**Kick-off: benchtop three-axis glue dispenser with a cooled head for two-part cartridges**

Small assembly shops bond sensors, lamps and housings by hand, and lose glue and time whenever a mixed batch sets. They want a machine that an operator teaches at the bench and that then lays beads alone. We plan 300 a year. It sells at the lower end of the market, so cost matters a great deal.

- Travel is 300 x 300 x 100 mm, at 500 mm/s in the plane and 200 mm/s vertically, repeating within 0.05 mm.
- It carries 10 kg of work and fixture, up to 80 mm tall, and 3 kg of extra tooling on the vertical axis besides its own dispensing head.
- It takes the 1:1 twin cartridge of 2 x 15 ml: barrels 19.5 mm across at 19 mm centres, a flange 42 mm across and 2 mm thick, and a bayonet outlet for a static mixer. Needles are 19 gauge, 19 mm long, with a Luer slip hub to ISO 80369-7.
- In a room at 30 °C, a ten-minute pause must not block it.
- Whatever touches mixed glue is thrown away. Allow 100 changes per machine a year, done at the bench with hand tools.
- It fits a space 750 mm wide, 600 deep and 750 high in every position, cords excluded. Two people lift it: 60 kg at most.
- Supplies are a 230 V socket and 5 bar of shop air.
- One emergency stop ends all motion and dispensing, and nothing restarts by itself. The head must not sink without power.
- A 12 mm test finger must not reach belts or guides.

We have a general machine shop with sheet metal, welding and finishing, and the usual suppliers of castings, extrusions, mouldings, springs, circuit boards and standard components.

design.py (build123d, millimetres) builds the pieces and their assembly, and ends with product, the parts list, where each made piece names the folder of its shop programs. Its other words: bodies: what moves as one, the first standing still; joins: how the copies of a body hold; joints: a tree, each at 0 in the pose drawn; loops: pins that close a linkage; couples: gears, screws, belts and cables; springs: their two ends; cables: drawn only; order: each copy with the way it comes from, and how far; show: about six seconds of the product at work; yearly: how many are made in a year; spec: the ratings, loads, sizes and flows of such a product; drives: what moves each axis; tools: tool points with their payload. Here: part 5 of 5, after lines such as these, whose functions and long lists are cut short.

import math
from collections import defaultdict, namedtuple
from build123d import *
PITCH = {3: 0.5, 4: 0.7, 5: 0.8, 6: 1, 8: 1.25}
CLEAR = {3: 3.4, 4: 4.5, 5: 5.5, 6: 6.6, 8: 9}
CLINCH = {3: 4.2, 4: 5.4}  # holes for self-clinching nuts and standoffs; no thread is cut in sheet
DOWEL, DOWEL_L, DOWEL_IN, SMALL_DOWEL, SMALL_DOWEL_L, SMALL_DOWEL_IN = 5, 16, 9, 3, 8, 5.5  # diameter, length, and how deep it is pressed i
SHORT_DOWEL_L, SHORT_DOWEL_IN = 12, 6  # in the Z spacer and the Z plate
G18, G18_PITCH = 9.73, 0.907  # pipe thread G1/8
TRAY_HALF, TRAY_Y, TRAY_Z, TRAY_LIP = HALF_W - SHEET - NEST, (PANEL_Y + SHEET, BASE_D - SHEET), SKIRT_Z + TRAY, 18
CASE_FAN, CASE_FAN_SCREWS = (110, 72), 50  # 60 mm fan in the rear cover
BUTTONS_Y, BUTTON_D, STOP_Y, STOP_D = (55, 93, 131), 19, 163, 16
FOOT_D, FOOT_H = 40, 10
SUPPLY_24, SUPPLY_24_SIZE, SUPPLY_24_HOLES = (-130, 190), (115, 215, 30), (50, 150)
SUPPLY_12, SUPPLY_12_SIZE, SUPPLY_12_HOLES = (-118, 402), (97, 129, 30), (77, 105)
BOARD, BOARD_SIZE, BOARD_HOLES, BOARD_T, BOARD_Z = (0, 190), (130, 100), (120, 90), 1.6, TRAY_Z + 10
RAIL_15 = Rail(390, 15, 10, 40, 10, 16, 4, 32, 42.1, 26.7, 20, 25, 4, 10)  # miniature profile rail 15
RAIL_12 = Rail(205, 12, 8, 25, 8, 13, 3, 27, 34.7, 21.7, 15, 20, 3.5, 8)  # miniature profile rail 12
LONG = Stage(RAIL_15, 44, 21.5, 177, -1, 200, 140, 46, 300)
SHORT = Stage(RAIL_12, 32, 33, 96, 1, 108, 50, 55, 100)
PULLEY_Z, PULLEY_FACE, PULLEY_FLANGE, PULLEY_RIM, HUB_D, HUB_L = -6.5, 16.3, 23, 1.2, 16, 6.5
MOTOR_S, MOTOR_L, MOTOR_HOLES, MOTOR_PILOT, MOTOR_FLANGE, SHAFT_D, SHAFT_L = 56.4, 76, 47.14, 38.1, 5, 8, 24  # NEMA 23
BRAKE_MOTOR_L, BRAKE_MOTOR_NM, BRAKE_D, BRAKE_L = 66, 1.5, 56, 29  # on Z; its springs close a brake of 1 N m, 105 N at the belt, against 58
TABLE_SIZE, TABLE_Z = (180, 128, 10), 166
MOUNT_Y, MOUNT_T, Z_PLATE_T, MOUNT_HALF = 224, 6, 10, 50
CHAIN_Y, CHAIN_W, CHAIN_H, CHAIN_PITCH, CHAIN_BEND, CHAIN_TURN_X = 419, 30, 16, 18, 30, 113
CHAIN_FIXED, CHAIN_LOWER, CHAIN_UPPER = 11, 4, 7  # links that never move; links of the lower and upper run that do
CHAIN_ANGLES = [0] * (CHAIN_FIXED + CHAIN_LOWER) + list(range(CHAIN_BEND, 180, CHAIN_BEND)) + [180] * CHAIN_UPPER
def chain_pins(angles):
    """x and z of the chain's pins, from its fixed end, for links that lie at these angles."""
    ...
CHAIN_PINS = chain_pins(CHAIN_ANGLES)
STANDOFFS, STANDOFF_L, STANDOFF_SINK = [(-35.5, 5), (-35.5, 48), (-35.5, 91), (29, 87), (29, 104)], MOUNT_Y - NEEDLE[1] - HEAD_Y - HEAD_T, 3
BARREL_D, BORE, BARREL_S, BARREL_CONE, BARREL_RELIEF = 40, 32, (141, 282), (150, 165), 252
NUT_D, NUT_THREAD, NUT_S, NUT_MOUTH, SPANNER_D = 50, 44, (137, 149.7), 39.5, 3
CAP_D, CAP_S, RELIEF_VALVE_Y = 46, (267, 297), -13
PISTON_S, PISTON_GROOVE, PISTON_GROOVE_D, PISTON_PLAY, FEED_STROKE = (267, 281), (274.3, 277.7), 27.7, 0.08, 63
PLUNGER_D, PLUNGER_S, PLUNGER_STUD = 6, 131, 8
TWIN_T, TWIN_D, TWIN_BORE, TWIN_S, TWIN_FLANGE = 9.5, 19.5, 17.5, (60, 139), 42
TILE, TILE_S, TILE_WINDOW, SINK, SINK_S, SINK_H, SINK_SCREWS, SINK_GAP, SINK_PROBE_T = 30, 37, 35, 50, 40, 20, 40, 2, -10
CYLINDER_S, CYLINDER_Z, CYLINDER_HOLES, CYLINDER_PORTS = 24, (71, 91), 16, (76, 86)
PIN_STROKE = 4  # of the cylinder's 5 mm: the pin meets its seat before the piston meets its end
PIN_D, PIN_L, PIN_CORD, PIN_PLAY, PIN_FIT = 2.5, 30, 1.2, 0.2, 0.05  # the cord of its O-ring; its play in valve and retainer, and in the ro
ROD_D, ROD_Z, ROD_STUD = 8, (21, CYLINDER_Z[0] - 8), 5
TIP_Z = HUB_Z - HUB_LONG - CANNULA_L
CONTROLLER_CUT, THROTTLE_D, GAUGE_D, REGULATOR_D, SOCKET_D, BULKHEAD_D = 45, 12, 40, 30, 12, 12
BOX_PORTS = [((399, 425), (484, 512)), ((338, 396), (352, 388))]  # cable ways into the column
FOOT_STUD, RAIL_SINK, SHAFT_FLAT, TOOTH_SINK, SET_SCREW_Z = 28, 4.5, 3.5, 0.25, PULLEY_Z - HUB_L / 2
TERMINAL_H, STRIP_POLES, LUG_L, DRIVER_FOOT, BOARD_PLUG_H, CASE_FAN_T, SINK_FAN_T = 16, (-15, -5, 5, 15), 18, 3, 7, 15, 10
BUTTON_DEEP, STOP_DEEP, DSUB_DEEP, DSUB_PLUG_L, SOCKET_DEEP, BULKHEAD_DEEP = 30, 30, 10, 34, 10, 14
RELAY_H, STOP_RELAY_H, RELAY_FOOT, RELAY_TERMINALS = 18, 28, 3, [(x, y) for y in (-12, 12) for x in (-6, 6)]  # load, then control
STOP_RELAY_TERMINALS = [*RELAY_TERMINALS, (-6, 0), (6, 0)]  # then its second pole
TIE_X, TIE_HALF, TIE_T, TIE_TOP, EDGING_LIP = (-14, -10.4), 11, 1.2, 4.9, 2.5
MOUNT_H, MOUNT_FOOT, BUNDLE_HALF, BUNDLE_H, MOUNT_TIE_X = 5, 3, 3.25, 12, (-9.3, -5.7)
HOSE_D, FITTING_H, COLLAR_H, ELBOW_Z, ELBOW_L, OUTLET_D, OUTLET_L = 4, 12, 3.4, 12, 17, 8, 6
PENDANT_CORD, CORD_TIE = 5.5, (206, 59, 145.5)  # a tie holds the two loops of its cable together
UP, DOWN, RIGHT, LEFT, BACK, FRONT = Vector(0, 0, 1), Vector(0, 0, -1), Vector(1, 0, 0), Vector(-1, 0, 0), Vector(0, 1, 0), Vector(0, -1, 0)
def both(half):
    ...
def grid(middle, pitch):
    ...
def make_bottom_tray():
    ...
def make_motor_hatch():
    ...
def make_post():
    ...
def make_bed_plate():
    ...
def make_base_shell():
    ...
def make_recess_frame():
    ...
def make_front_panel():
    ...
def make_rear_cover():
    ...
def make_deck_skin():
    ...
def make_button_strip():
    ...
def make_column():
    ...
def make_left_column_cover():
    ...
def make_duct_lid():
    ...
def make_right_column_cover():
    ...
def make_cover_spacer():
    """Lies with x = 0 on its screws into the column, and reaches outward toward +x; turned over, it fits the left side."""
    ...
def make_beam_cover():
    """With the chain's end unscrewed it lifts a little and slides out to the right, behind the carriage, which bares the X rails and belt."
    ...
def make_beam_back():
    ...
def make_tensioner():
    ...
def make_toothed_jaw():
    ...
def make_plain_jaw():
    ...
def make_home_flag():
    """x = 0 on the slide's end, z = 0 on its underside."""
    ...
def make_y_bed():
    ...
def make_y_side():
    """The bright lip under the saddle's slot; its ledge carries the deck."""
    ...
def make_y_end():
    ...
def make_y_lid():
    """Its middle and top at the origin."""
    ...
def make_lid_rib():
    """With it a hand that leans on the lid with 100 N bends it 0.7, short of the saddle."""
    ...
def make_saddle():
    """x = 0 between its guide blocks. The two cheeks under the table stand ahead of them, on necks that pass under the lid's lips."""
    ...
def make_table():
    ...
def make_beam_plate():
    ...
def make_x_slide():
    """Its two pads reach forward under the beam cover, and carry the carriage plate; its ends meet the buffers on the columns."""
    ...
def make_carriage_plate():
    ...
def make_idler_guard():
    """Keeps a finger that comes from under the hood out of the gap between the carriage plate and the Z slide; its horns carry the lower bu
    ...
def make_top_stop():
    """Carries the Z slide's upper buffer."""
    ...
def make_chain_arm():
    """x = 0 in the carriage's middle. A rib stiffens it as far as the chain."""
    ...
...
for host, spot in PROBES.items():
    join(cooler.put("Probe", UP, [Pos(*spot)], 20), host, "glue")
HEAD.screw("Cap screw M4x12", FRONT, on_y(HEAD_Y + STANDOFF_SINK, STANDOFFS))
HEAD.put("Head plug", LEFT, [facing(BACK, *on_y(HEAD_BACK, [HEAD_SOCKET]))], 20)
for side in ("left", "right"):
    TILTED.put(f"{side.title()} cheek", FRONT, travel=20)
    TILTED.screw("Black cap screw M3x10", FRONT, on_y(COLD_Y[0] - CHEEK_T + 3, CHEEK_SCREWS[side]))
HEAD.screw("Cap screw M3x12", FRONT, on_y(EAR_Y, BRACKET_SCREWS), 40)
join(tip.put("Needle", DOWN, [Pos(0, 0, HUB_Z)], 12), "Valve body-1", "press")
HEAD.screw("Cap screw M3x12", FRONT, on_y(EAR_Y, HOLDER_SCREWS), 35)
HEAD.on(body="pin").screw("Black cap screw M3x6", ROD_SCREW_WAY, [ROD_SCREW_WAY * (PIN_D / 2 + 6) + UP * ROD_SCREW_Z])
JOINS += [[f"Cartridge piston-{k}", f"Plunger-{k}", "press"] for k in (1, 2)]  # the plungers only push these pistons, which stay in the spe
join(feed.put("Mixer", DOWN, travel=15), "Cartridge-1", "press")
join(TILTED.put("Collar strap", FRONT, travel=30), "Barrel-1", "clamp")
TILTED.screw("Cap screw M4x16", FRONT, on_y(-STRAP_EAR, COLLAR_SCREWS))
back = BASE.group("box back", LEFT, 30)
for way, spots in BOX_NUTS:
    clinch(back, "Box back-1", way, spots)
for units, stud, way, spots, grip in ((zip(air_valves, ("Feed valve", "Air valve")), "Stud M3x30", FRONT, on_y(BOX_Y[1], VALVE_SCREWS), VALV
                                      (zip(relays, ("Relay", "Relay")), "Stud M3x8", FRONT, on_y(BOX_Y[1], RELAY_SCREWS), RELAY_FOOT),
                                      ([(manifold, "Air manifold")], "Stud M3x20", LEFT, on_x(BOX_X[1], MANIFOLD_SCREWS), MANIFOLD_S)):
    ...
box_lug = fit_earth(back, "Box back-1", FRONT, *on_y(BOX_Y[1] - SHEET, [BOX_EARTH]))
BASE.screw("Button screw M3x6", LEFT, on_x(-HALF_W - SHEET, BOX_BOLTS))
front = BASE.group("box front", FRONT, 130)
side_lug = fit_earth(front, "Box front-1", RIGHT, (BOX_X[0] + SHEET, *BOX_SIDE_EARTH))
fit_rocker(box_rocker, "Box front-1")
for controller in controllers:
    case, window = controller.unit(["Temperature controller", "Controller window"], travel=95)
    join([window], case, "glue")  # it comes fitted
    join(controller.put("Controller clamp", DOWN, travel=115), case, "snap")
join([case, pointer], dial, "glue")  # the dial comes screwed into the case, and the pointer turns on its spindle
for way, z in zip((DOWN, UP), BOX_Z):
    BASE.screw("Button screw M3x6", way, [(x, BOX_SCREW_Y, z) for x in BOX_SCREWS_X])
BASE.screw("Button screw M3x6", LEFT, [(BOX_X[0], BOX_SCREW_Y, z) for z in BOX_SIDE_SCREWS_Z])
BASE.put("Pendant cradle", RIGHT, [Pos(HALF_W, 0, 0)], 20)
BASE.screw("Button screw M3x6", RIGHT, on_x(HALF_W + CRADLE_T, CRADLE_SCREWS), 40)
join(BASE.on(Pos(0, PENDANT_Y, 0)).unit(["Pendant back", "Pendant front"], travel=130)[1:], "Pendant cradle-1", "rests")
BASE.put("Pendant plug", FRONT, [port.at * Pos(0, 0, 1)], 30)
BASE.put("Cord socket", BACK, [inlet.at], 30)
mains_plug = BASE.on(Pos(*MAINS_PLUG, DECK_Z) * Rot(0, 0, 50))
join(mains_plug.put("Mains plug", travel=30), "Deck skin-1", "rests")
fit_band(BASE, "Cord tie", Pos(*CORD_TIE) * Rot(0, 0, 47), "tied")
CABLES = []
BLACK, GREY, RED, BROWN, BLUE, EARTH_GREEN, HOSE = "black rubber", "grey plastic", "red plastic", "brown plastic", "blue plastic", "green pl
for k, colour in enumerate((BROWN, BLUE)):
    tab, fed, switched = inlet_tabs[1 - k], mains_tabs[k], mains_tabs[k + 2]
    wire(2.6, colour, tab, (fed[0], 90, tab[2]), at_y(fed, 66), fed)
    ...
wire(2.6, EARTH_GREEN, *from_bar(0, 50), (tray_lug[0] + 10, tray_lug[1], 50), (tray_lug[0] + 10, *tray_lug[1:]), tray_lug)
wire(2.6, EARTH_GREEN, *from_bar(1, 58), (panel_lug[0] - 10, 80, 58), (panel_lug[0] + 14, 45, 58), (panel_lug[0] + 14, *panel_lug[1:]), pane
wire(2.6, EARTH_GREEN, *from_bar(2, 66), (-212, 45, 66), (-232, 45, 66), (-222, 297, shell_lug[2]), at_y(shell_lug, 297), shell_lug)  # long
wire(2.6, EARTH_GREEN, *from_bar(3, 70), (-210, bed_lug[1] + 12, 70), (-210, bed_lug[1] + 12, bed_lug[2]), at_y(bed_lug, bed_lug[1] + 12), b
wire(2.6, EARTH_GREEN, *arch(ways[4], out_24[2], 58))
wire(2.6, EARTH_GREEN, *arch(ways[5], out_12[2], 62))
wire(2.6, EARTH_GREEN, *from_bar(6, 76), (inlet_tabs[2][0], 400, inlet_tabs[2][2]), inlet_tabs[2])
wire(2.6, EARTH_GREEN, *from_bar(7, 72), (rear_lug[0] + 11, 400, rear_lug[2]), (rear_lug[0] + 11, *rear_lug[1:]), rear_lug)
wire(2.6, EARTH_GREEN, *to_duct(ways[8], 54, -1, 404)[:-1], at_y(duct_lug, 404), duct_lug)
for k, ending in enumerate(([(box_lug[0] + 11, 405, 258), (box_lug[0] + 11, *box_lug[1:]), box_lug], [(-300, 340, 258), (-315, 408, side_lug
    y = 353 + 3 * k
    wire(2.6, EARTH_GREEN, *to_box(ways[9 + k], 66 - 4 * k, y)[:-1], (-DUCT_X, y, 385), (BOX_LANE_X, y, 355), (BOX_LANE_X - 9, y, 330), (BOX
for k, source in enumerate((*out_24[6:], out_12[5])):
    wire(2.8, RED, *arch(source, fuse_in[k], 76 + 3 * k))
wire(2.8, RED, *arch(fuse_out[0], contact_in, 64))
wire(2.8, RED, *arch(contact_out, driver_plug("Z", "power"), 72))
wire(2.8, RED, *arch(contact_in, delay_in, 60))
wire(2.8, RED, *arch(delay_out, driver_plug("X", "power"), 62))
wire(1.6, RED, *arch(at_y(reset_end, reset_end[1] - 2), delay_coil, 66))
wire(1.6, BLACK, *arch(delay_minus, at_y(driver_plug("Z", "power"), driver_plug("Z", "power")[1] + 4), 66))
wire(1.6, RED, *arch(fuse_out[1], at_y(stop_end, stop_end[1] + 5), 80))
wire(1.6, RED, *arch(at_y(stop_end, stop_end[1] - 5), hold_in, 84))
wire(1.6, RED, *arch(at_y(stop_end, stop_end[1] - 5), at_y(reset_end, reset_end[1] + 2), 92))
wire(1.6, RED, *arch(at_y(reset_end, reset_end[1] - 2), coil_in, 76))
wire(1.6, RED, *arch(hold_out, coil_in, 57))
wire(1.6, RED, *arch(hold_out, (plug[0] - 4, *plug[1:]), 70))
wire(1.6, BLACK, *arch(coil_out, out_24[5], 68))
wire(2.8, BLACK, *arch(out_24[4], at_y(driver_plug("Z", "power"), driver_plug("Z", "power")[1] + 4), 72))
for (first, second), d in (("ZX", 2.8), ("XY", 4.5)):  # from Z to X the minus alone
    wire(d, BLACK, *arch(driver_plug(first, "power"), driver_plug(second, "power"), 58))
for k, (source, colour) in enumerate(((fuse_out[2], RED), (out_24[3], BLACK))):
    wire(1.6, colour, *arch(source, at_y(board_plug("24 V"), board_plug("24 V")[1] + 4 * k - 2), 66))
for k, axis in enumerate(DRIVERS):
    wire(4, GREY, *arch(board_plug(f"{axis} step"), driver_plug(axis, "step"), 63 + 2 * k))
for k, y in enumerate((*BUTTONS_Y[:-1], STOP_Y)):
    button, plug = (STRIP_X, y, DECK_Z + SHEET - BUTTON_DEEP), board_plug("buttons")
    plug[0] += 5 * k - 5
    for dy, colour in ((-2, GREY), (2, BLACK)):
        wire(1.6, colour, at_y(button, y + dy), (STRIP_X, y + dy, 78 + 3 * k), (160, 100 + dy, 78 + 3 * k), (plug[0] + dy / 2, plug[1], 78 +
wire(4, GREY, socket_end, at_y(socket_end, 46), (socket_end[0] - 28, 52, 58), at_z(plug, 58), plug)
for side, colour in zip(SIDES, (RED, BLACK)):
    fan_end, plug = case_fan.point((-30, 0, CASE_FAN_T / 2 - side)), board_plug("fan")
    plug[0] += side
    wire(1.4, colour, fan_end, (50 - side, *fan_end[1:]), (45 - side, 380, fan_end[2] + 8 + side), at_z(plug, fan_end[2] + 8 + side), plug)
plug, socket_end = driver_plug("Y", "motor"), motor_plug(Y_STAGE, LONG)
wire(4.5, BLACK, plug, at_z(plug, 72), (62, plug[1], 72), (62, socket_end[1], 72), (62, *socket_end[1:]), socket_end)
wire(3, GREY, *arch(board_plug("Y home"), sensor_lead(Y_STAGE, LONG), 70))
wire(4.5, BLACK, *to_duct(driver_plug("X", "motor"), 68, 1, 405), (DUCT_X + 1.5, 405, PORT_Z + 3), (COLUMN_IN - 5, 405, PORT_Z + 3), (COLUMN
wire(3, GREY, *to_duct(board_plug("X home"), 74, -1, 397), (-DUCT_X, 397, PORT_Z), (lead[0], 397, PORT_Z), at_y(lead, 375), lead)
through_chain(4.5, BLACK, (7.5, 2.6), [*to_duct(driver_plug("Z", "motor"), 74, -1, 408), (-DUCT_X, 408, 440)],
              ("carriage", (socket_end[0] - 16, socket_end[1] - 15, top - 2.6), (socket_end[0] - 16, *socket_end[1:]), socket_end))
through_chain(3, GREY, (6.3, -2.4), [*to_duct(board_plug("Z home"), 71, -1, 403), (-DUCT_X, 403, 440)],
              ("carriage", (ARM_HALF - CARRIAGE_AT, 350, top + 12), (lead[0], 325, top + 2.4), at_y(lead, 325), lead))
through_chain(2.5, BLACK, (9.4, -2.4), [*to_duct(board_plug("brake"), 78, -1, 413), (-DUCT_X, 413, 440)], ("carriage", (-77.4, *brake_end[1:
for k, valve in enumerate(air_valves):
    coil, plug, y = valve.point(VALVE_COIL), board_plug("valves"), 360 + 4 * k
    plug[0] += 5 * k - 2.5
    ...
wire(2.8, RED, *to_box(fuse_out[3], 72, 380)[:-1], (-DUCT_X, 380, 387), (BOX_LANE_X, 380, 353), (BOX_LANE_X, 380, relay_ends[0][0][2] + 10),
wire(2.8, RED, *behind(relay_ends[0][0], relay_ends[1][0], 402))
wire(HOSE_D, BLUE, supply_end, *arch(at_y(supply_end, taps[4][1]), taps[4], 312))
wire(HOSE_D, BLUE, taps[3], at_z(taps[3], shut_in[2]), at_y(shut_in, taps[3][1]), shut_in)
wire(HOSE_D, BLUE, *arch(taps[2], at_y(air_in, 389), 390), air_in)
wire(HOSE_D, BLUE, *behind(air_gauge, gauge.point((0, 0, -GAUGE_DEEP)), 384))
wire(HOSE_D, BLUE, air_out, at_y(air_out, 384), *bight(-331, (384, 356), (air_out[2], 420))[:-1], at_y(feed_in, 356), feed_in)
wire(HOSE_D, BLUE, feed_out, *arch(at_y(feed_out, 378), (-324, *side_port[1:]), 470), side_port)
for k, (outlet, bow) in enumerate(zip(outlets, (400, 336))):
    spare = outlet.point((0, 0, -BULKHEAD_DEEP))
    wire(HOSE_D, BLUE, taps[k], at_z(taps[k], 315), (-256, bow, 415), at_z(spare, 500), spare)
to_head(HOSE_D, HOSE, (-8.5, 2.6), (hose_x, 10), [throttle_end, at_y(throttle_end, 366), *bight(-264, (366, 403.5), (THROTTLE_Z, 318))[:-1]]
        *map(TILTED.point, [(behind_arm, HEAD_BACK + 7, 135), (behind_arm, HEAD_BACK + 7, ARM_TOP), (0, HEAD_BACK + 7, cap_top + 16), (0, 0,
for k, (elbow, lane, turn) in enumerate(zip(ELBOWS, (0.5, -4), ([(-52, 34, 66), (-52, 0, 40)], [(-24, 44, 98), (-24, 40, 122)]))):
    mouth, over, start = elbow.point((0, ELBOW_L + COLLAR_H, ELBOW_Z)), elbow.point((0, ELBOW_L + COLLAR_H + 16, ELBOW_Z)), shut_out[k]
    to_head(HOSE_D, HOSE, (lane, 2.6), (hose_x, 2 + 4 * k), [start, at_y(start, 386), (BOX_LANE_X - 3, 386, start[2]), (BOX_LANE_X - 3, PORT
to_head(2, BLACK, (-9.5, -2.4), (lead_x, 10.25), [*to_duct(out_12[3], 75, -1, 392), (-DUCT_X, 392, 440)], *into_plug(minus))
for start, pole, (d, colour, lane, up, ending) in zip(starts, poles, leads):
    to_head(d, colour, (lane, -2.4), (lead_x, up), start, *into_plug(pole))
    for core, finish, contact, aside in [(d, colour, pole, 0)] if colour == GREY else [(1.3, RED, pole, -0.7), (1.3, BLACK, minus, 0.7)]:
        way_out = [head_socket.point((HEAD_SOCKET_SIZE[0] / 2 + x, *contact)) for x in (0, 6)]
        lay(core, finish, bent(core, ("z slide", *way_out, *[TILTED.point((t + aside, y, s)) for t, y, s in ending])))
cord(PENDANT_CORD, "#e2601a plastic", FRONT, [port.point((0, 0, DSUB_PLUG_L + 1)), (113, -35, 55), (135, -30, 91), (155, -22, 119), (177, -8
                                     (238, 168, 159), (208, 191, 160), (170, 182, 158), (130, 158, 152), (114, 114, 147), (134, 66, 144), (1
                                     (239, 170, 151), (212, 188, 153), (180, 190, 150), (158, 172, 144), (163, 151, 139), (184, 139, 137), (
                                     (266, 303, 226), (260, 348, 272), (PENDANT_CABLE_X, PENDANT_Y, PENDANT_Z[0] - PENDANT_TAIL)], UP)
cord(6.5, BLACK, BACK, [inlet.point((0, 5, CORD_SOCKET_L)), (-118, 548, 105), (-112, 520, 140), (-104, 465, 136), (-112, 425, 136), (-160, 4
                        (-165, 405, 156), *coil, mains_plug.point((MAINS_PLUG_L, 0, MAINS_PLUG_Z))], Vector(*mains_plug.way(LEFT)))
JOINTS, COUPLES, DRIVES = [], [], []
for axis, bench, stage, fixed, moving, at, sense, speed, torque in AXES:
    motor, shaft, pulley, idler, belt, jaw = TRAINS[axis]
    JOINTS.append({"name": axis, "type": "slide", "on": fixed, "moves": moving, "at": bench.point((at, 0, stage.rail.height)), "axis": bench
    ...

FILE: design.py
JOINTS += [{"name": "feed", "type": "slide", "on": "z slide", "moves": "feed", "at": TILTED.point((0, 0, PISTON_S[0])), "axis": TILTED.way(DOWN), "range": [0, FEED_STROKE]},
           {"name": "shut-off", "type": "slide", "on": "z slide", "moves": "pin", "at": HEAD.point((0, 0, CYLINDER_Z[0])), "axis": listed(UP), "range": [0, PIN_STROKE]}]
DRIVES += [{"joint": "feed", "by": ["Barrel-1", "Feed piston-1"], "rated": 320, "peak": 400, "speed": 0.5},  # 4 and 5 bar; it only pushes, and is pushed back by hand for a new cartridge
           {"joint": "shut-off", "by": ["Shut-off cylinder-1", "Cylinder rod-1"], "rated": 34, "peak": 42, "speed": 100}]
for k in range(CHAIN_FIXED, len(LINKS)):
    drawn = CHAIN_ANGLES[k] - CHAIN_ANGLES[k - 1]
    JOINTS.append({"name": f"chain {k + 1}", "type": "hinge", "on": LINK_BODIES[k - 1], "moves": LINK_BODIES[k], "at": LINKS[k].point((0, 0, 0)), "axis": listed(FRONT),
                   "range": [-2 - drawn, CHAIN_BEND + 6 - drawn], **({"limp": True} if k > CHAIN_FIXED else {})})


def carriage_at(links):
    """X and the chain's hinges, once the bend has rolled on by so many links."""
    angles = [min(180, max(0, CHAIN_BEND * (k + 1 - CHAIN_FIXED - CHAIN_LOWER - links))) for k in range(len(LINKS))]
    dip = math.degrees(math.asin((chain_pins(angles)[-1][1] - CHAIN_PINS[-1][1]) / (CHAIN_PITCH * angles.count(180))))
    angles = [a + dip * (a == 180) for a in angles]
    turned_by = [a - drawn for a, drawn in zip(angles, CHAIN_ANGLES)]
    return {"X": chain_pins(angles)[-1][0] - CHAIN_PINS[-1][0], **{f"chain {k + 1}": turned_by[k] - turned_by[k - 1] for k in range(CHAIN_FIXED, len(LINKS))}}


def run(start, end, seconds, **others):
    count = 3 * abs(end - start)
    share = lambda k, first, last: first + (last - first) * k / count
    return [{"move": {**carriage_at(share(k, start, end)), **{name: share(k, *span) for name, span in others.items()}}, "seconds": seconds, "steady": True} for k in range(1, count + 1)]


SHOW = [{"move": {"Y": 55, "Z": -30}, "seconds": 0.5}, {"move": {"shut-off": PIN_STROKE}, "seconds": 0.1}, *run(0, 3, 0.08, feed=(0, 0.3)),
        {"move": {"Y": -45, "feed": 0.5}, "seconds": 0.55, "steady": True}, *run(3, -1, 0.08, feed=(0.5, 0.9)), {"move": {"Y": 55, "feed": 1.1}, "seconds": 0.55, "steady": True},
        *run(-1, 0, 0.08, feed=(1.1, 1.2)), {"move": {"shut-off": 0}, "seconds": 0.1}, {"move": {"Z": 60}, "seconds": 0.7},
        *run(0, 5, 0.035, Y=(55, 180)), *run(5, -3, 0.035, Y=(180, -108)), *run(-3, 0, 0.035, Y=(-108, 0)), {"move": {"Z": 0}, "seconds": 0.4}]

# ---------------------------------------------------------------- materials and bought parts
STEEL, STAINLESS, ALU, POM = "steel DC01", "stainless steel 304", "aluminium 6061-T6", "acetal (POM)"
WHITE, PANEL_BLUE, GOLD = "#eceeef paint", "#1552b8 paint", "#c8861a anodised aluminium"
DARK, MILKY, NICKEL, COLLAR_BLUE = "black plastic", "#dcd8d4 plastic", "nickel", "#2a35d8 plastic"
MADE = {
    (STEEL, WHITE): ["Bottom tray", "Base shell", "Recess frame", "Rear cover", "Left column cover", "Right column cover", "Beam cover", "Beam back", "Chain arm", "Hood", "Hood side",
                     "Box front", "Box back", "Pendant cradle", "Motor hatch", "Duct lid"],
    (STEEL, PANEL_BLUE): ["Front panel", "Button strip"],
    (STAINLESS, "stainless steel"): ["Deck skin", "Y lid", "Home flag", "Plunger", "Valve rod"],
    (ALU, GOLD): ["Column", "Cover spacer", "Saddle", "Table", "Beam plate", "X slide", "Carriage plate", "Z slide", "Z spacer", "Z plate", "Mount plate", "Head plate", "Collar saddle",
                  "Collar strap", "Cylinder bracket", "Tip holder", "Valve retainer"],
    (ALU, "aluminium"): ["Post", "Bed plate", "Tensioner", "Toothed jaw", "Plain jaw", "Y bed", "Y side", "Y end", "Barrel", "Union nut", "Barrel cap", "Cold block", "Idler guard",
                         "Top stop", "Lid rib", "Heat spreader"],
    (POM, "white plastic"): ["Left cheek", "Right cheek"],
    ("PP", MILKY): ["Valve body"],
    ("brass C360", "brass"): ["Feed piston"],
    ("spring steel", "steel"): ["Balance spring"],
    ("FR4", "green plastic"): ["Controller board"],
}
STANDARDS = {"cap": "ISO4762", "button": "ISO7380", "countersunk": "ISO10642", "set": "ISO4026"}


def male(d, z, pitch=None, spots=((0, 0),)):
    return [{"male": True, "d": d, "pitch": pitch or PITCH[d], "from": [x, y, z[0]], "to": [x, y, z[1]]} for x, y in spots]


def female(d, z, pitch=None, spots=((0, 0),)):
    return [{**thread, "male": False} for thread in male(d, z, pitch, spots)]


def sideways(d, mouths, way, deep):
    return [{"male": False, "d": d, "pitch": PITCH[d], "from": list(mouth), "to": listed(Vector(*mouth) + way * deep)} for mouth in mouths]


def sold(name, **parts):
    """The pieces of one bought unit: for each its material, finish and grams, and its threads if it has any."""
    return {piece.replace("_", " "): {"bought": name, **dict(zip(("material", "finish", "grams", "threads"), facts))} for piece, facts in parts.items()}


def block_threads(rail):
    return female(3, (rail.tall, rail.tall - rail.deep), spots=grid((0, 0), (rail.bx, rail.by)))


PIECES = {
    **{name: {"folder": name.lower().replace(" ", "_"), "material": material, "finish": finish} for (material, finish), names in MADE.items() for name in names},
    **{name: {"bought": f"{STANDARDS[name.lower().split()[-3]]} {name.split()[-1]}", "finish": "blackened steel" if "Black" in name else "stainless steel"} for name in PLACES if " screw M" in name},
    **{f"Nut M{m}": {"bought": f"ISO4032 M{m}"} for m in (3, 4, 8)},
    **{f"Clinch nut M{m}": {"bought": f"CLINCH M{m}"} for m in CLINCH},
    **{name: {"bought": name.replace("Stud", "STUD")} for name in PLACES if name.startswith("Stud M")},
    **{f"{name} edging": {"bought": f"rubber edge channel for 3 mm, {length} long", "material": "rubber EPDM", "finish": BLACK, "grams": 2} for name, length in (("Upper", 101), ("Lower", 181))},
    **sold("split membrane grommet for a notch 24 x 24 in 1.5 mm sheet", Chain_edging=("rubber EPDM", BLACK, 2)),
    **{f"{name} tie": {"bought": f"cable tie 3.6 x {length}, nylon, 180 N", "material": "PA66", "finish": finish, "grams": 0.5, "flexible": True}
       for name, length, finish in (("Cable", 140, DARK), ("Line", 100, DARK), ("Cord", 100, "white plastic"))},
    **{name: {"bought": name.replace("Dowel", "ISO2338")} for name in PLACES if name.startswith("Dowel")},
    **{f"Diamond pin {size}": {"bought": f"diamond locating pin {size.replace('x', ' x ')}, hardened and ground", "material": "hardened steel", "finish": "steel", "grams": grams}
       for size, grams in (("3x8", 0.4), ("5x12", 1.5), ("5x16", 2))},
    "Shut-off pin": {"bought": "ISO2338 2.5x30", "finish": "stainless steel"}, "Earth stud": {"bought": "STUD M4x10"},
    "Piston seal": {"bought": "ORING 27x2.5", "material": "rubber NBR"}, "Cap seal": {"bought": "ORING 34x1.5", "material": "rubber NBR"}, "Pin seal": {"bought": "ORING 2.5x1.2", "material": "rubber FKM"},
    **sold("miniature profile rail 15 x 390 with two ball blocks", Rail_15=("hardened steel", "steel", 413), Guide_block_15=("hardened steel", "steel", 59, block_threads(RAIL_15))),
    **sold("miniature profile rail 12 x 205 with two ball blocks", Rail_12=("hardened steel", "steel", 133), Guide_block_12=("hardened steel", "steel", 34, block_threads(RAIL_12))),
    **sold("stepper motor NEMA 23 x 76, D shaft 8 x 24, 1.9 N m, 2.8 A, 24 V", Motor=("steel", "black paint", 850), Motor_shaft=("steel", "steel", 200)),
    **sold("stepper motor NEMA 23 x 66, D shaft 8 x 24, 1.5 N m, 2.8 A, 24 V, with spring-applied brake 1 N m, 24 V 7 W", Brake_motor=("steel", "black paint", 1050), Brake_motor_shaft=("steel", "steel", 185)),
    **sold("timing pulley HTD 3M, 20 teeth, 15 wide, bore 8", Pulley=("steel C45", "steel", 40, [t for way in (RIGHT, BACK) for t in sideways(4, [way * HUB_D / 2 + UP * SET_SCREW_Z], -way, 4)])),
    **sold("toothed idler HTD 3M, 20 teeth, 15 wide, on two ball bearings 685ZZ", Idler=("aluminium", "aluminium", 11), Idler_sleeve=("steel", "steel", 4)),
    **{f"Belt {length}": {"bought": f"timing belt HTD {length}-3M-15", "material": "rubber", "finish": BLACK, "grams": round(0.038 * length), "flexible": True} for length in (768, 444)},
    **sold("slotted photo sensor 24 V, NPN, slot 5", Home_sensor=("PBT", DARK, 4)),
    **sold("polyurethane buffer 10 x 10, 90 Shore A, with stud M4", Buffer=("polyurethane", BLACK, 2, male(4, (0, -6)))),
    **sold("screw-on mount for a cable tie", Tie_mount=("PA66", DARK, 0.5)),
    **sold("spring post M4 x 12", Short_spring_post=("steel", "zinc steel", 2, male(4, (0, -6)))),
    **sold("spring post M4 x 33", Long_spring_post=("steel", "zinc steel", 8, male(4, (0, -6)))),
    **sold("cable chain 13 x 24 with closed back, pitch 18, radius 35, with separators and end brackets", Chain_link=("PA6", DARK, 3), Separator_link=("PA6", DARK, 3),
           Fixed_chain_end=("PA6", DARK, 3), Moving_chain_end=("PA6", DARK, 3)),
    **sold("levelling foot 40, stud M8 x 28", Foot=("steel", BLACK, 32, male(8, (FOOT_H, FOOT_H + FOOT_STUD)))),
    **sold("enclosed power supply 230 V to 24 V, 350 W, 14.6 A", Supply_24_V=("aluminium", "aluminium", 760, female(4, (0, 6), spots=grid((0, 0), SUPPLY_24_HOLES)))),
    **sold("enclosed power supply 230 V to 12 V, 100 W, 8.5 A", Supply_12_V=("aluminium", "aluminium", 340, female(3, (0, 6), spots=grid((0, 0), SUPPLY_12_HOLES)))),
    **sold("stepper driver DM542, 24 V, 4.2 A", Stepper_driver=("aluminium", "black paint", 230)),
    **sold("barrier terminal strip, 4 poles, 25 A, with two bridges and cover", Terminal_strip=("PA6 V0", DARK, 34)),
    **sold("earth bar, 12 terminals", Earth_bar=("brass", "brass", 60)),
    **sold("block for 4 blade fuses, with fuses of 10, 1, 2 and 3 A", Fuse_block=("PA6 V0", DARK, 55)),
    **sold("serrated flange nut M4, class 8, zinc plated", Earth_nut=("steel", "zinc steel", 1.3, female(4, (0, 4.6)))),
    **sold("earthing screw M4 x 8 with captive toothed washer", Earth_screw=("steel", "zinc steel", 2, male(4, (0, -7)))),
    **sold("hexagon standoff M3 x 10, female at both ends", Board_standoff=("brass", NICKEL, 1.6, female(3, (0, BOARD_Z - TRAY_Z)))),
    **sold("ring terminal M4 for the earth wire", Earth_lug=("copper", "tin", 1.5)),
    **sold("axial fan 60 x 15, 24 V 2 W", Case_fan=("PBT", DARK, 35)),
    **sold("axial fan 50 x 10, 12 V 1 W", Sink_fan=("PBT", DARK, 20)),
    **sold("IEC C14 inlet with fuse T6.3 A, and its cord set 250 V 10 A", Mains_inlet=("PA6 V0", DARK, 45), Cord_socket=("PVC", DARK, 25)),
    **sold("moulded mains plug, 3 pins, 250 V 10 A", Mains_plug=("PVC", DARK, 35)),
    **sold("lit rocker switch 31 x 25, 2-pole, 16 A, 230 V", Rocker_frame=("PA66", DARK, 11), Rocker=("PC", "red plastic", 4)),
    **sold("panel push button 19 mm, momentary, 5 A", Push_button=(STAINLESS, "stainless steel", 25, male(BUTTON_D, (0, -16), 1)), Button_nut=("brass", NICKEL, 4, female(BUTTON_D, (0, 3), 1))),
    **sold("emergency stop button 16 mm, twist release, 2 NC, 1.5 A at 24 V", Stop_button=("PA6", DARK, 10, male(STOP_D, (0, -10), 1)), Stop_head=("PA6", "#a81c1c plastic", 6),
           Stop_nut=("PA6", GREY, 2, female(STOP_D, (0, 4), 1))),
    **sold("D-sub 9 socket with screw locks, and moulded plug", Pendant_socket=("steel", NICKEL, 7), Jack_post=("brass", NICKEL, 1, male(3, (0, -6))), Pendant_plug=("PVC", "#e2601a plastic", 22)),
    **sold("teach pendant with display and keypad, 5 V, RS-232", Pendant_back=("ABS", "#e2601a plastic", 110), Pendant_front=("ABS", "#26272a plastic", 270)),
    **sold("panel temperature controller 48 x 48, 230 V, 12 V output for a relay", Temperature_controller=("ABS", "#24262b plastic", 115), Controller_window=("acrylic", "#120e10 plastic", 1),
           Controller_clamp=("ABS", GREY, 6)),
    **sold("panel one-way throttle M12 for 4 mm hose, free return", Feed_throttle=("brass", NICKEL, 30, male(THROTTLE_D, (0, -9), 1))),
    **sold("panel pressure gauge 40, 0 to 10 bar", Gauge=("steel", "chrome", 50, male(GAUGE_D, (0, -9), 1)), Gauge_dial=("aluminium", "white paint", 2), Gauge_pointer=("aluminium", "black paint", 0.2),
           Gauge_ring=("steel", "zinc steel", 12, female(GAUGE_D, (0, 5), 1))),
    **sold("panel air regulator 0.5 to 8 bar, with push-in ports", Regulator=("aluminium", DARK, 140, male(REGULATOR_D, (0, 9), 1.5)), Regulator_ring=("POM", "#b01828 plastic", 4, female(REGULATOR_D, (0, 7), 1.5))),
    **sold("GX12 panel socket, 2 pins", Probe_socket=("zinc", NICKEL, 7, male(SOCKET_D, (0, -7), 1))),
    **sold("panel nut M12 x 1", Panel_nut=("brass", NICKEL, 2, female(BULKHEAD_D, (0, 3), 1))),
    **sold("self-sealing bulkhead push-in fitting M12 for 4 mm hose", Bulkhead_fitting=("brass", "brass", 18, male(BULKHEAD_D, (0, 1 - BULKHEAD_DEEP), 1)), Release_collar=("POM", COLLAR_BLUE, 0.3)),
    **sold("push-in fitting G1/8 for 4 mm hose", Cap_fitting=("brass", "brass", 11, male(G18, (0, -6), G18_PITCH)), Cap_collar=("POM", COLLAR_BLUE, 0.3)),
    **sold("one-way throttle elbow M5 for 4 mm hose", Throttle_elbow=("brass", DARK, 6, male(5, (0, -3.5))), Throttle_needle=("brass", NICKEL, 2), Elbow_collar=("POM", COLLAR_BLUE, 0.3)),
    **sold("pull-ring relief valve M5, 6 bar", Relief_valve=("brass", NICKEL, 4, male(5, (0, -5)))),
    **sold("pneumatic solenoid valve 5/2, 24 V 3 W, with push-in ports", Air_valve=("aluminium", "aluminium", 120)),
    **sold("pneumatic solenoid valve 3/2, normally closed, 24 V 3 W, with push-in ports", Feed_valve=("aluminium", "aluminium", 110)),
    **sold("push-in manifold, 5 ports for 4 mm hose", Air_manifold=("PBT", DARK, 22)),
    **sold("slim solid state relay for DC loads, 10 A, control 3 to 32 V DC", Relay=("PBT", DARK, 50)),
    **sold("flange power relay, coil 24 V with diode, two make contacts 20 A at 28 V DC", Stop_relay=("PBT", DARK, 45)),
    **sold("flange off-delay relay, coil 24 V, opens 0.3 s after its coil loses power, one make contact 10 A at 28 V DC", Delay_relay=("PBT", DARK, 45)),
    **sold("hexagon standoff M4 x 40, male and female", Head_standoff=("brass", NICKEL, 13, male(4, (0, -MOUNT_T)) + female(4, (STANDOFF_L, STANDOFF_L - 10)))),
    **sold("twin cartridge 1:1, 2 x 15 ml, bayonet outlet, with its pistons", Cartridge=("PP", "#eeeeea plastic", 45), Cartridge_piston=("PP", "white plastic", 2)),
    **sold("static mixer, bore 3, 16 elements, bayonet inlet, stepped nozzle", Mixer=("PP", "#d9d6cc plastic", 3)),
    **sold("dispensing needle with Luer slip hub, 19 gauge, three quarters of an inch", Needle=("PP", "#e6dcc0 plastic", 0.5)),
    **sold("thermoelectric cooler 30 x 30 x 4, 12 V 19 W", Cooler_tile=("ceramic", "white plastic", 13)),
    **sold("finned heat sink 50 x 50 x 20", Heat_sink=("aluminium", "aluminium", 75)),
    **sold("nylon spacer 6 x 3.2 x 2", Sink_spacer=("PA66", "white plastic", 0.1)),
    **sold("latching connector, 8 poles, 3 A, keyed, with screw-on socket", Head_socket=("PA66", DARK, 3), Head_plug=("PA66", DARK, 2)),
    **sold("snap-in cable bush 13", Cable_bush=("PA6", DARK, 0.4)),
    **sold("temperature probe Pt100, 3 x 17", Probe=(STAINLESS, "stainless steel", 1)),
    **sold("compact air cylinder 12 x 5, double acting",
           **{"Shut-off_cylinder": ("aluminium", "aluminium", 28, female(3, (CYLINDER_Z[1], CYLINDER_Z[1] - 8), spots=CYLINDER_SCREWS) + sideways(5, [(-CYLINDER_S / 2, 0, z) for z in CYLINDER_PORTS], RIGHT, 4.5))},
           Cylinder_rod=(STAINLESS, "stainless steel", 5, female(3, (ROD_Z[1], ROD_Z[1] + 7)))),
}
for name, threads in {
    "Barrel": male(NUT_THREAD, (BARREL_S[0], BARREL_CONE[0] - 2), 1) + male(BARREL_D, (BARREL_S[1], BARREL_RELIEF + 2), 1), "Union nut": female(NUT_THREAD, (NUT_S[1], TWIN_S[1] + 4), 1),
    "Barrel cap": female(BARREL_D, (CAP_S[0], BARREL_S[1] - 3), 1), "Feed piston": female(4, (PISTON_S[0], PISTON_S[0] + PLUNGER_STUD + 1.5), spots=[(t, 0) for t in both(TWIN_T)]),
    "Plunger": male(4, (PISTON_S[0] - PLUNGER_S + 1.5, PISTON_S[0] - PLUNGER_S + PLUNGER_STUD)),
}.items():
    PIECES[name]["threads"] = threads


def copies(name, piece):
    return [at * piece for at in PLACES[name]]


if __name__ == "__main__":
    assembly = Compound(children=[
        *copies("Bottom tray", make_bottom_tray()),  # Bottom tray
        *copies("Post", make_post()),  # Post
        *copies("Bed plate", make_bed_plate()),  # Bed plate
        *copies("Base shell", make_base_shell()),  # Base shell
        *copies("Recess frame", make_recess_frame()),  # Recess frame
        *copies("Front panel", make_front_panel()),  # Front panel
        *copies("Rear cover", make_rear_cover()),  # Rear cover
        *copies("Deck skin", make_deck_skin()),  # Deck skin
        *copies("Button strip", make_button_strip()),  # Button strip
        *copies("Controller board", make_controller_board()),  # Controller board
        *copies("Column", make_column()),  # Column
        *copies("Left column cover", make_left_column_cover()),  # Left column cover
        *copies("Right column cover", make_right_column_cover()),  # Right column cover
        *copies("Cover spacer", make_cover_spacer()),  # Cover spacer
        *copies("Beam cover", make_beam_cover()),  # Beam cover
        *copies("Beam back", make_beam_back()),  # Beam back
        *copies("Tensioner", make_tensioner()),  # Tensioner
        *copies("Toothed jaw", make_toothed_jaw()),  # Toothed jaw
        *copies("Plain jaw", make_plain_jaw()),  # Plain jaw
        *copies("Home flag", make_home_flag()),  # Home flag
        *copies("Y bed", make_y_bed()),  # Y bed
        *copies("Y side", make_y_side()),  # Y side
        *copies("Y end", make_y_end()),  # Y end
        *copies("Y lid", make_y_lid()),  # Y lid
        *copies("Saddle", make_saddle()),  # Saddle
        *copies("Table", make_table()),  # Table
        *copies("Beam plate", make_beam_plate()),  # Beam plate
        *copies("X slide", make_x_slide()),  # X slide
        *copies("Carriage plate", make_carriage_plate()),  # Carriage plate
        *copies("Chain arm", make_chain_arm()),  # Chain arm
        *copies("Hood", make_hood()),  # Hood
        *copies("Hood side", make_hood_side()),  # Hood side
        *copies("Z slide", make_z_slide()),  # Z slide
        *copies("Balance spring", make_balance_spring()),  # Balance spring
        *copies("Z spacer", make_z_spacer()),  # Z spacer
        *copies("Z plate", make_z_plate()),  # Z plate
        *copies("Mount plate", make_mount_plate()),  # Mount plate
        *copies("Head plate", make_head_plate()),  # Head plate
        *copies("Collar saddle", make_collar_saddle()),  # Collar saddle
        *copies("Collar strap", make_collar_strap()),  # Collar strap
        *copies("Barrel", make_barrel()),  # Barrel
        *copies("Union nut", make_union_nut()),  # Union nut
        *copies("Barrel cap", make_barrel_cap()),  # Barrel cap
        *copies("Feed piston", make_feed_piston()),  # Feed piston
        *copies("Plunger", make_plunger()),  # Plunger
        *copies("Cold block", make_cold_block()),  # Cold block
        *copies("Left cheek", make_left_cheek()),  # Left cheek
        *copies("Right cheek", make_right_cheek()),  # Right cheek
        *copies("Cylinder bracket", make_cylinder_bracket()),  # Cylinder bracket
        *copies("Tip holder", make_tip_holder()),  # Tip holder
        *copies("Valve body", make_valve_body()),  # Valve body
        *copies("Valve retainer", make_valve_retainer()),  # Valve retainer
        *copies("Valve rod", make_valve_rod()),  # Valve rod
        *copies("Box front", make_box_front()),  # Box front
        *copies("Box back", make_box_back()),  # Box back
        *copies("Pendant cradle", make_pendant_cradle()),  # Pendant cradle
        *copies("Motor hatch", make_motor_hatch()),  # Motor hatch
        *copies("Idler guard", make_idler_guard()),  # Idler guard
        *copies("Top stop", make_top_stop()),  # Top stop
        *copies("Lid rib", make_lid_rib()),  # Lid rib
        *copies("Duct lid", make_duct_lid()),  # Duct lid
        *copies("Heat spreader", make_heat_spreader()),  # Heat spreader
        *copies("Rail 15", make_rail(RAIL_15)),  # Rail 15
        *copies("Rail 12", make_rail(RAIL_12)),  # Rail 12
        *copies("Guide block 15", make_guide_block(RAIL_15)),  # Guide block 15
        *copies("Guide block 12", make_guide_block(RAIL_12)),  # Guide block 12
        *copies("Belt 768", make_belt(LONG)),  # Belt 768
        *copies("Belt 444", make_belt(SHORT)),  # Belt 444
        *copies("Motor", make_motor(MOTOR_L)),  # Motor
        *copies("Motor shaft", make_motor_shaft(MOTOR_L)),  # Motor shaft
        *copies("Brake motor", make_motor(BRAKE_MOTOR_L, BRAKE_L)),  # Brake motor
        *copies("Brake motor shaft", make_motor_shaft(BRAKE_MOTOR_L, BRAKE_L)),  # Brake motor shaft
        *copies("Pulley", make_pulley()),  # Pulley
        *copies("Idler", make_idler()),  # Idler
        *copies("Idler sleeve", make_idler_sleeve()),  # Idler sleeve
        *copies("Home sensor", make_home_sensor()),  # Home sensor
        *copies("Buffer", make_buffer()),  # Buffer
        *copies("Chain link", make_chain_link()),  # Chain link
        *copies("Separator link", make_separator_link()),  # Separator link
        *copies("Fixed chain end", make_chain_end(chain_fork)),  # Fixed chain end
        *copies("Moving chain end", make_chain_end(chain_knuckle)),  # Moving chain end
        *copies("Foot", make_foot()),  # Foot
        *copies("Terminal strip", make_terminal_strip()),  # Terminal strip
        *copies("Earth bar", make_earth_bar()),  # Earth bar
        *copies("Fuse block", make_fuse_block()),  # Fuse block
        *copies("Earth nut", make_flange_nut()),  # Earth nut
        *copies("Earth screw", make_earth_screw()),  # Earth screw
        *copies("Earth lug", make_earth_lug()),  # Earth lug
        *copies("Mains inlet", make_mains_inlet()),  # Mains inlet
        *copies("Cord socket", make_cord_socket()),  # Cord socket
        *copies("Mains plug", make_mains_plug()),  # Mains plug
        *copies("Rocker frame", make_rocker_frame()),  # Rocker frame
        *copies("Rocker", make_rocker()),  # Rocker
        *copies("Push button", make_push_button()),  # Push button
        *copies("Stop head", make_stop_head()),  # Stop head
        *copies("Pendant socket", make_pendant_socket()),  # Pendant socket
        *copies("Jack post", make_jack_post()),  # Jack post
        *copies("Pendant plug", make_pendant_plug()),  # Pendant plug
        *copies("Pendant back", make_pendant_back()),  # Pendant back
        *copies("Pendant front", make_pendant_front()),  # Pendant front
        *copies("Controller window", make_controller_window()),  # Controller window
        *copies("Controller clamp", make_controller_clamp()),  # Controller clamp
        *copies("Gauge", make_gauge()),  # Gauge
        *copies("Gauge dial", make_gauge_dial()),  # Gauge dial
        *copies("Gauge pointer", make_gauge_pointer()),  # Gauge pointer
        *copies("Regulator", make_regulator()),  # Regulator
        *copies("Regulator ring", make_regulator_ring()),  # Regulator ring
        *copies("Probe socket", make_probe_socket()),  # Probe socket
        *copies("Release collar", make_release_collar()),  # Release collar
        *copies("Air manifold", make_air_manifold()),  # Air manifold
        *copies("Cable tie", make_cable_tie(TIE_X, TIE_HALF, (TIE_T - CHAIN_H / 2, TIE_TOP))),  # Cable tie
        *copies("Line tie", make_cable_tie(MOUNT_TIE_X, BUNDLE_HALF, (TIE_T, MOUNT_H + BUNDLE_H))),  # Line tie
        *copies("Cord tie", make_cable_tie(both(1.8), PENDANT_CORD / 2, both(PENDANT_CORD), 2.5)),  # Cord tie
        *copies("Tie mount", make_tie_mount()),  # Tie mount

        *copies("Head standoff", make_head_standoff()),  # Head standoff
        *copies("Cartridge", make_cartridge()),  # Cartridge
        *copies("Cartridge piston", make_cartridge_piston()),  # Cartridge piston
        *copies("Mixer", make_mixer()),  # Mixer
        *copies("Needle", make_needle()),  # Needle
        *copies("Head socket", make_head_socket()),  # Head socket
        *copies("Head plug", make_head_plug()),  # Head plug
        *copies("Sink spacer", make_ring(6, 3.2, SINK_GAP)),  # Sink spacer
        *copies("Cooler tile", make_cooler_tile()),  # Cooler tile
        *copies("Heat sink", make_heat_sink()),  # Heat sink
        *copies("Probe", make_probe()),  # Probe
        *copies("Cable bush", make_cable_bush()),  # Cable bush
        *copies("Cylinder rod", make_cylinder_rod()),  # Cylinder rod
        *copies("Relief valve", make_relief_valve()),  # Relief valve
        *copies("Short spring post", make_spring_post(SLIDE_TOP)),  # Short spring post
        *copies("Long spring post", make_spring_post(0)),  # Long spring post
        *copies("Supply 24 V", make_supply(SUPPLY_24_SIZE, SUPPLY_24_HOLES, 4)),  # Supply 24 V
        *copies("Supply 12 V", make_supply(SUPPLY_12_SIZE, SUPPLY_12_HOLES, 3)),  # Supply 12 V
        *copies("Stepper driver", make_driver()),  # Stepper driver
        *copies("Case fan", make_fan(60, CASE_FAN_T, CASE_FAN_SCREWS, CLEAR[4])),  # Case fan
        *copies("Sink fan", make_fan(SINK, SINK_FAN_T, SINK_SCREWS, CLEAR[3])),  # Sink fan
        *copies("Stop button", make_stop_body()),  # Stop button
        *copies("Temperature controller", make_controller()),  # Temperature controller
        *copies("Feed throttle", make_throttle()),  # Feed throttle
        *copies("Bulkhead fitting", make_fitting(BULKHEAD_D, 14, BULKHEAD_DEEP)),  # Bulkhead fitting
        *copies("Cap fitting", make_fitting(G18, 13, 6)),  # Cap fitting
        *copies("Cap collar", make_release_collar()),  # Cap collar
        *copies("Elbow collar", make_release_collar()),  # Elbow collar
        *copies("Shut-off cylinder", make_cylinder()),  # Shut-off cylinder
        *copies("Throttle elbow", make_elbow()),  # Throttle elbow
        *copies("Throttle needle", make_elbow_needle()),  # Throttle needle
        *copies("Piston seal", make_o_ring(27, 2.5)),  # Piston seal
        *copies("Cap seal", make_o_ring(34, 1.5)),  # Cap seal
        *copies("Pin seal", make_o_ring(PIN_D, PIN_CORD)),  # Pin seal
        *copies("Gauge ring", make_ring(GAUGE_D + 6, GAUGE_D, 5)),  # Gauge ring
        *copies("Button nut", make_nut(BUTTON_D, 22, 3)),  # Button nut
        *copies("Stop nut", make_nut(STOP_D, 19, 4)),  # Stop nut
        *copies("Panel nut", make_nut(BULKHEAD_D, 15, 3)),  # Panel nut
        *copies("Nut M3", make_nut(3, 5.5, 2.4)),  # Nut M3
        *copies("Nut M4", make_nut(4, 7, 3.2)),  # Nut M4
        *copies("Nut M8", make_nut(8, 13, 6.8)),  # Nut M8
        *copies("Air valve", make_air_valve(3)),  # Air valve
        *copies("Feed valve", make_air_valve(2)),  # Feed valve
        *copies("Relay", make_relay(RELAY_H, RELAY_TERMINALS)),  # Relay
        *copies("Stop relay", make_relay(STOP_RELAY_H, STOP_RELAY_TERMINALS)),  # Stop relay
        *copies("Delay relay", make_relay(STOP_RELAY_H, RELAY_TERMINALS)),  # Delay relay
        *copies("Chain edging", make_chain_edging()),  # Chain edging
        *copies("Upper edging", make_edging(BOX_PORTS[0], 2)),  # Upper edging
        *copies("Lower edging", make_edging(BOX_PORTS[1], 2)),  # Lower edging
        *copies("Clinch nut M3", make_clinch_nut(3, 6.3, 1.5)),  # Clinch nut M3
        *copies("Clinch nut M4", make_clinch_nut(4, 7.9, 2)),  # Clinch nut M4
        *copies("Stud M3x8", make_stud(3, 8)),  # Stud M3x8
        *copies("Stud M3x20", make_stud(3, 20)),  # Stud M3x20
        *copies("Stud M3x30", make_stud(3, 30)),  # Stud M3x30
        *copies("Earth stud", make_stud(4, 10)),  # Earth stud
        *copies("Board standoff", make_board_standoff()),  # Board standoff
        *copies("Dowel 3x8", make_dowel(SMALL_DOWEL, SMALL_DOWEL_L)),  # Dowel 3x8
        *copies("Dowel 5x12", make_dowel(DOWEL, SHORT_DOWEL_L)),  # Dowel 5x12
        *copies("Dowel 5x16", make_dowel(DOWEL, DOWEL_L)),  # Dowel 5x16
        *copies("Diamond pin 3x8", make_diamond_pin(SMALL_DOWEL, SMALL_DOWEL_L, SMALL_DOWEL_L / 2)),  # Diamond pin 3x8
        *copies("Diamond pin 5x12", make_diamond_pin(DOWEL, SHORT_DOWEL_L, SHORT_DOWEL_IN)),  # Diamond pin 5x12
        *copies("Diamond pin 5x16", make_diamond_pin(DOWEL, DOWEL_L, DOWEL_IN)),  # Diamond pin 5x16
        *copies("Shut-off pin", make_dowel(PIN_D, PIN_L)),  # Shut-off pin
        *copies("Black button screw M3x6", make_button_screw(3, 6)),  # Black button screw M3x6
        *copies("Black button screw M4x6", make_button_screw(4, 6)),  # Black button screw M4x6
        *copies("Black cap screw M3x6", make_cap_screw(3, 6)),  # Black cap screw M3x6
        *copies("Black cap screw M3x10", make_cap_screw(3, 10)),  # Black cap screw M3x10
        *copies("Black cap screw M4x12", make_cap_screw(4, 12)),  # Black cap screw M4x12
        *copies("Button screw M3x4", make_button_screw(3, 4)),  # Button screw M3x4
        *copies("Button screw M3x6", make_button_screw(3, 6)),  # Button screw M3x6
        *copies("Button screw M3x8", make_button_screw(3, 8)),  # Button screw M3x8
        *copies("Button screw M3x10", make_button_screw(3, 10)),  # Button screw M3x10
        *copies("Button screw M4x6", make_button_screw(4, 6)),  # Button screw M4x6
        *copies("Button screw M4x8", make_button_screw(4, 8)),  # Button screw M4x8
        *copies("Button screw M4x12", make_button_screw(4, 12)),  # Button screw M4x12
        *copies("Button screw M4x20", make_button_screw(4, 20)),  # Button screw M4x20
        *copies("Button screw M5x25", make_button_screw(5, 25)),  # Button screw M5x25
        *copies("Cap screw M3x8", make_cap_screw(3, 8)),  # Cap screw M3x8
        *copies("Cap screw M3x10", make_cap_screw(3, 10)),  # Cap screw M3x10
        *copies("Cap screw M3x12", make_cap_screw(3, 12)),  # Cap screw M3x12
        *copies("Cap screw M3x16", make_cap_screw(3, 16)),  # Cap screw M3x16
        *copies("Cap screw M3x20", make_cap_screw(3, 20)),  # Cap screw M3x20
        *copies("Cap screw M3x40", make_cap_screw(3, 40)),  # Cap screw M3x40
        *copies("Cap screw M4x12", make_cap_screw(4, 12)),  # Cap screw M4x12
        *copies("Cap screw M4x16", make_cap_screw(4, 16)),  # Cap screw M4x16
        *copies("Cap screw M4x30", make_cap_screw(4, 30)),  # Cap screw M4x30
        *copies("Cap screw M5x16", make_cap_screw(5, 16)),  # Cap screw M5x16
        *copies("Cap screw M5x35", make_cap_screw(5, 35)),  # Cap screw M5x35
        *copies("Cap screw M6x20", make_cap_screw(6, 20)),  # Cap screw M6x20
        *copies("Cap screw M6x25", make_cap_screw(6, 25)),  # Cap screw M6x25
        *copies("Cap screw M8x25", make_cap_screw(8, 25)),  # Cap screw M8x25
        *copies("Countersunk screw M3x6", make_countersunk_screw(3, 6)),  # Countersunk screw M3x6
        *copies("Countersunk screw M3x8", make_countersunk_screw(3, 8)),  # Countersunk screw M3x8
        *copies("Countersunk screw M4x16", make_countersunk_screw(4, 16)),  # Countersunk screw M4x16
        *copies("Countersunk screw M5x20", make_countersunk_screw(5, 20)),  # Countersunk screw M5x20
        *copies("Set screw M4x4", make_set_screw(4, 4)),  # Set screw M4x4
    ])

product = {
    "name": "Benchtop three-axis glue dispenser",
    "yearly": 300,
    "pieces": PIECES,
    "bodies": dict(BODIES),
    "joins": JOINS,
    "joints": JOINTS,
    "couples": COUPLES,
    "loops": [{"between": [LINK_BODIES[-1], "carriage"], "at": chain_ends[1].point((0, 0, 0)), "axis": listed(BACK)}],
    "springs": SPRINGS,
    "drives": DRIVES,
    "tools": [{"on": "Needle-1", "at": HEAD.point((0, 0, TIP_Z)), "payload_kg": 3}, {"on": "Table-1", "at": table.point((0, 0, TABLE_SIZE[2])), "payload_kg": 10}],
    # Mains, 230 V 6.3 A: fused inlet, front rocker, terminal strip; from there the 24 V supply and, by the box's rocker, both temperature controllers and the 12 V supply.
    #   The inlet's earth goes to a bar, and from there one wire each to both supplies, the bed plate, and the studs of tray, front panel, shell, rear cover, left column cover and both halves of the box.
    # 24 V 14.6 A, on 1.5 mm2 to the fuse block. 2 A: the board (0.3 A). 10 A: the stop relay's first pole to the Z driver, and the delay relay to those of X and Y (2.8 A a phase), on 1.5 mm2.
    #   1 A: the stop button's first contact, then the relay's second pole or the reset button beside it, then the coils of both relays (80 mA) and the board's switched rail, which feeds both air valves and the brake (0.55 A).
    #   So the stop cuts Z, feed and shut-off at once, and X and Y after 0.3 s, whatever the program does: the brake closes, the barrel vents and the pin shuts. Nothing comes back until reset is pressed. The second contact tells the board, which brakes X and Y meanwhile.
    # Motors: Y in the base, X up the right column, Z and its brake (24 V 0.3 A, 2 cores) up the left column and through the chain, each motor on 4 x 0.5 mm2 from its driver; step and direction come from the board. No encoders.
    # Board inputs: three home sensors (24 V, 3 cores, beside their motors' cables or up the left column), start, purge, the stop contact and the switched rail. Outputs, 24 V: two air valves, the brake and the case fan.
    # 5 V 0.2 A from the board: the pendant, with RS-232, by the D-sub socket.
    # 12 V 8.5 A, fused 3 A: the cooler tile (1.6 A) and the sink fan, each on 0.5 mm2 from a relay that one controller switches, and both back to the supply's minus on a third wire of 0.5 mm2.
    #   Two probes come back through the chain beside them. All pass the head's plug.
    # Air, 5 bar: inlet and manifold. The 5/2 valve takes line pressure, works the shut-off cylinder and at rest holds it shut. The regulator with its gauge sets the glue's pressure alone: its 3/2 valve feeds
    #   the barrel through the panel throttle, and vents it at rest. The two outlets on the box are spare, and shut while no hose is in.
    "cables": CABLES,
    "order": BASE.steps,  # clinch nuts and studs are pressed in, and the welds made, before the sheets are painted
    "show": SHOW,
    "spec": {"grams": 50000, "volts": 230, "watts": 350,
             "flows": [{"of": "two-part epoxy", "bar": 8, "in": TILTED.point((0, 0, TWIN_S[0] - OUTLET_L - 1)), "out": HEAD.point((0, 0, TIP_Z + 1)),
                        "open": {"shut-off": PIN_STROKE}, "shut": {"shut-off": 0}, "bore": 0.5}]},
}
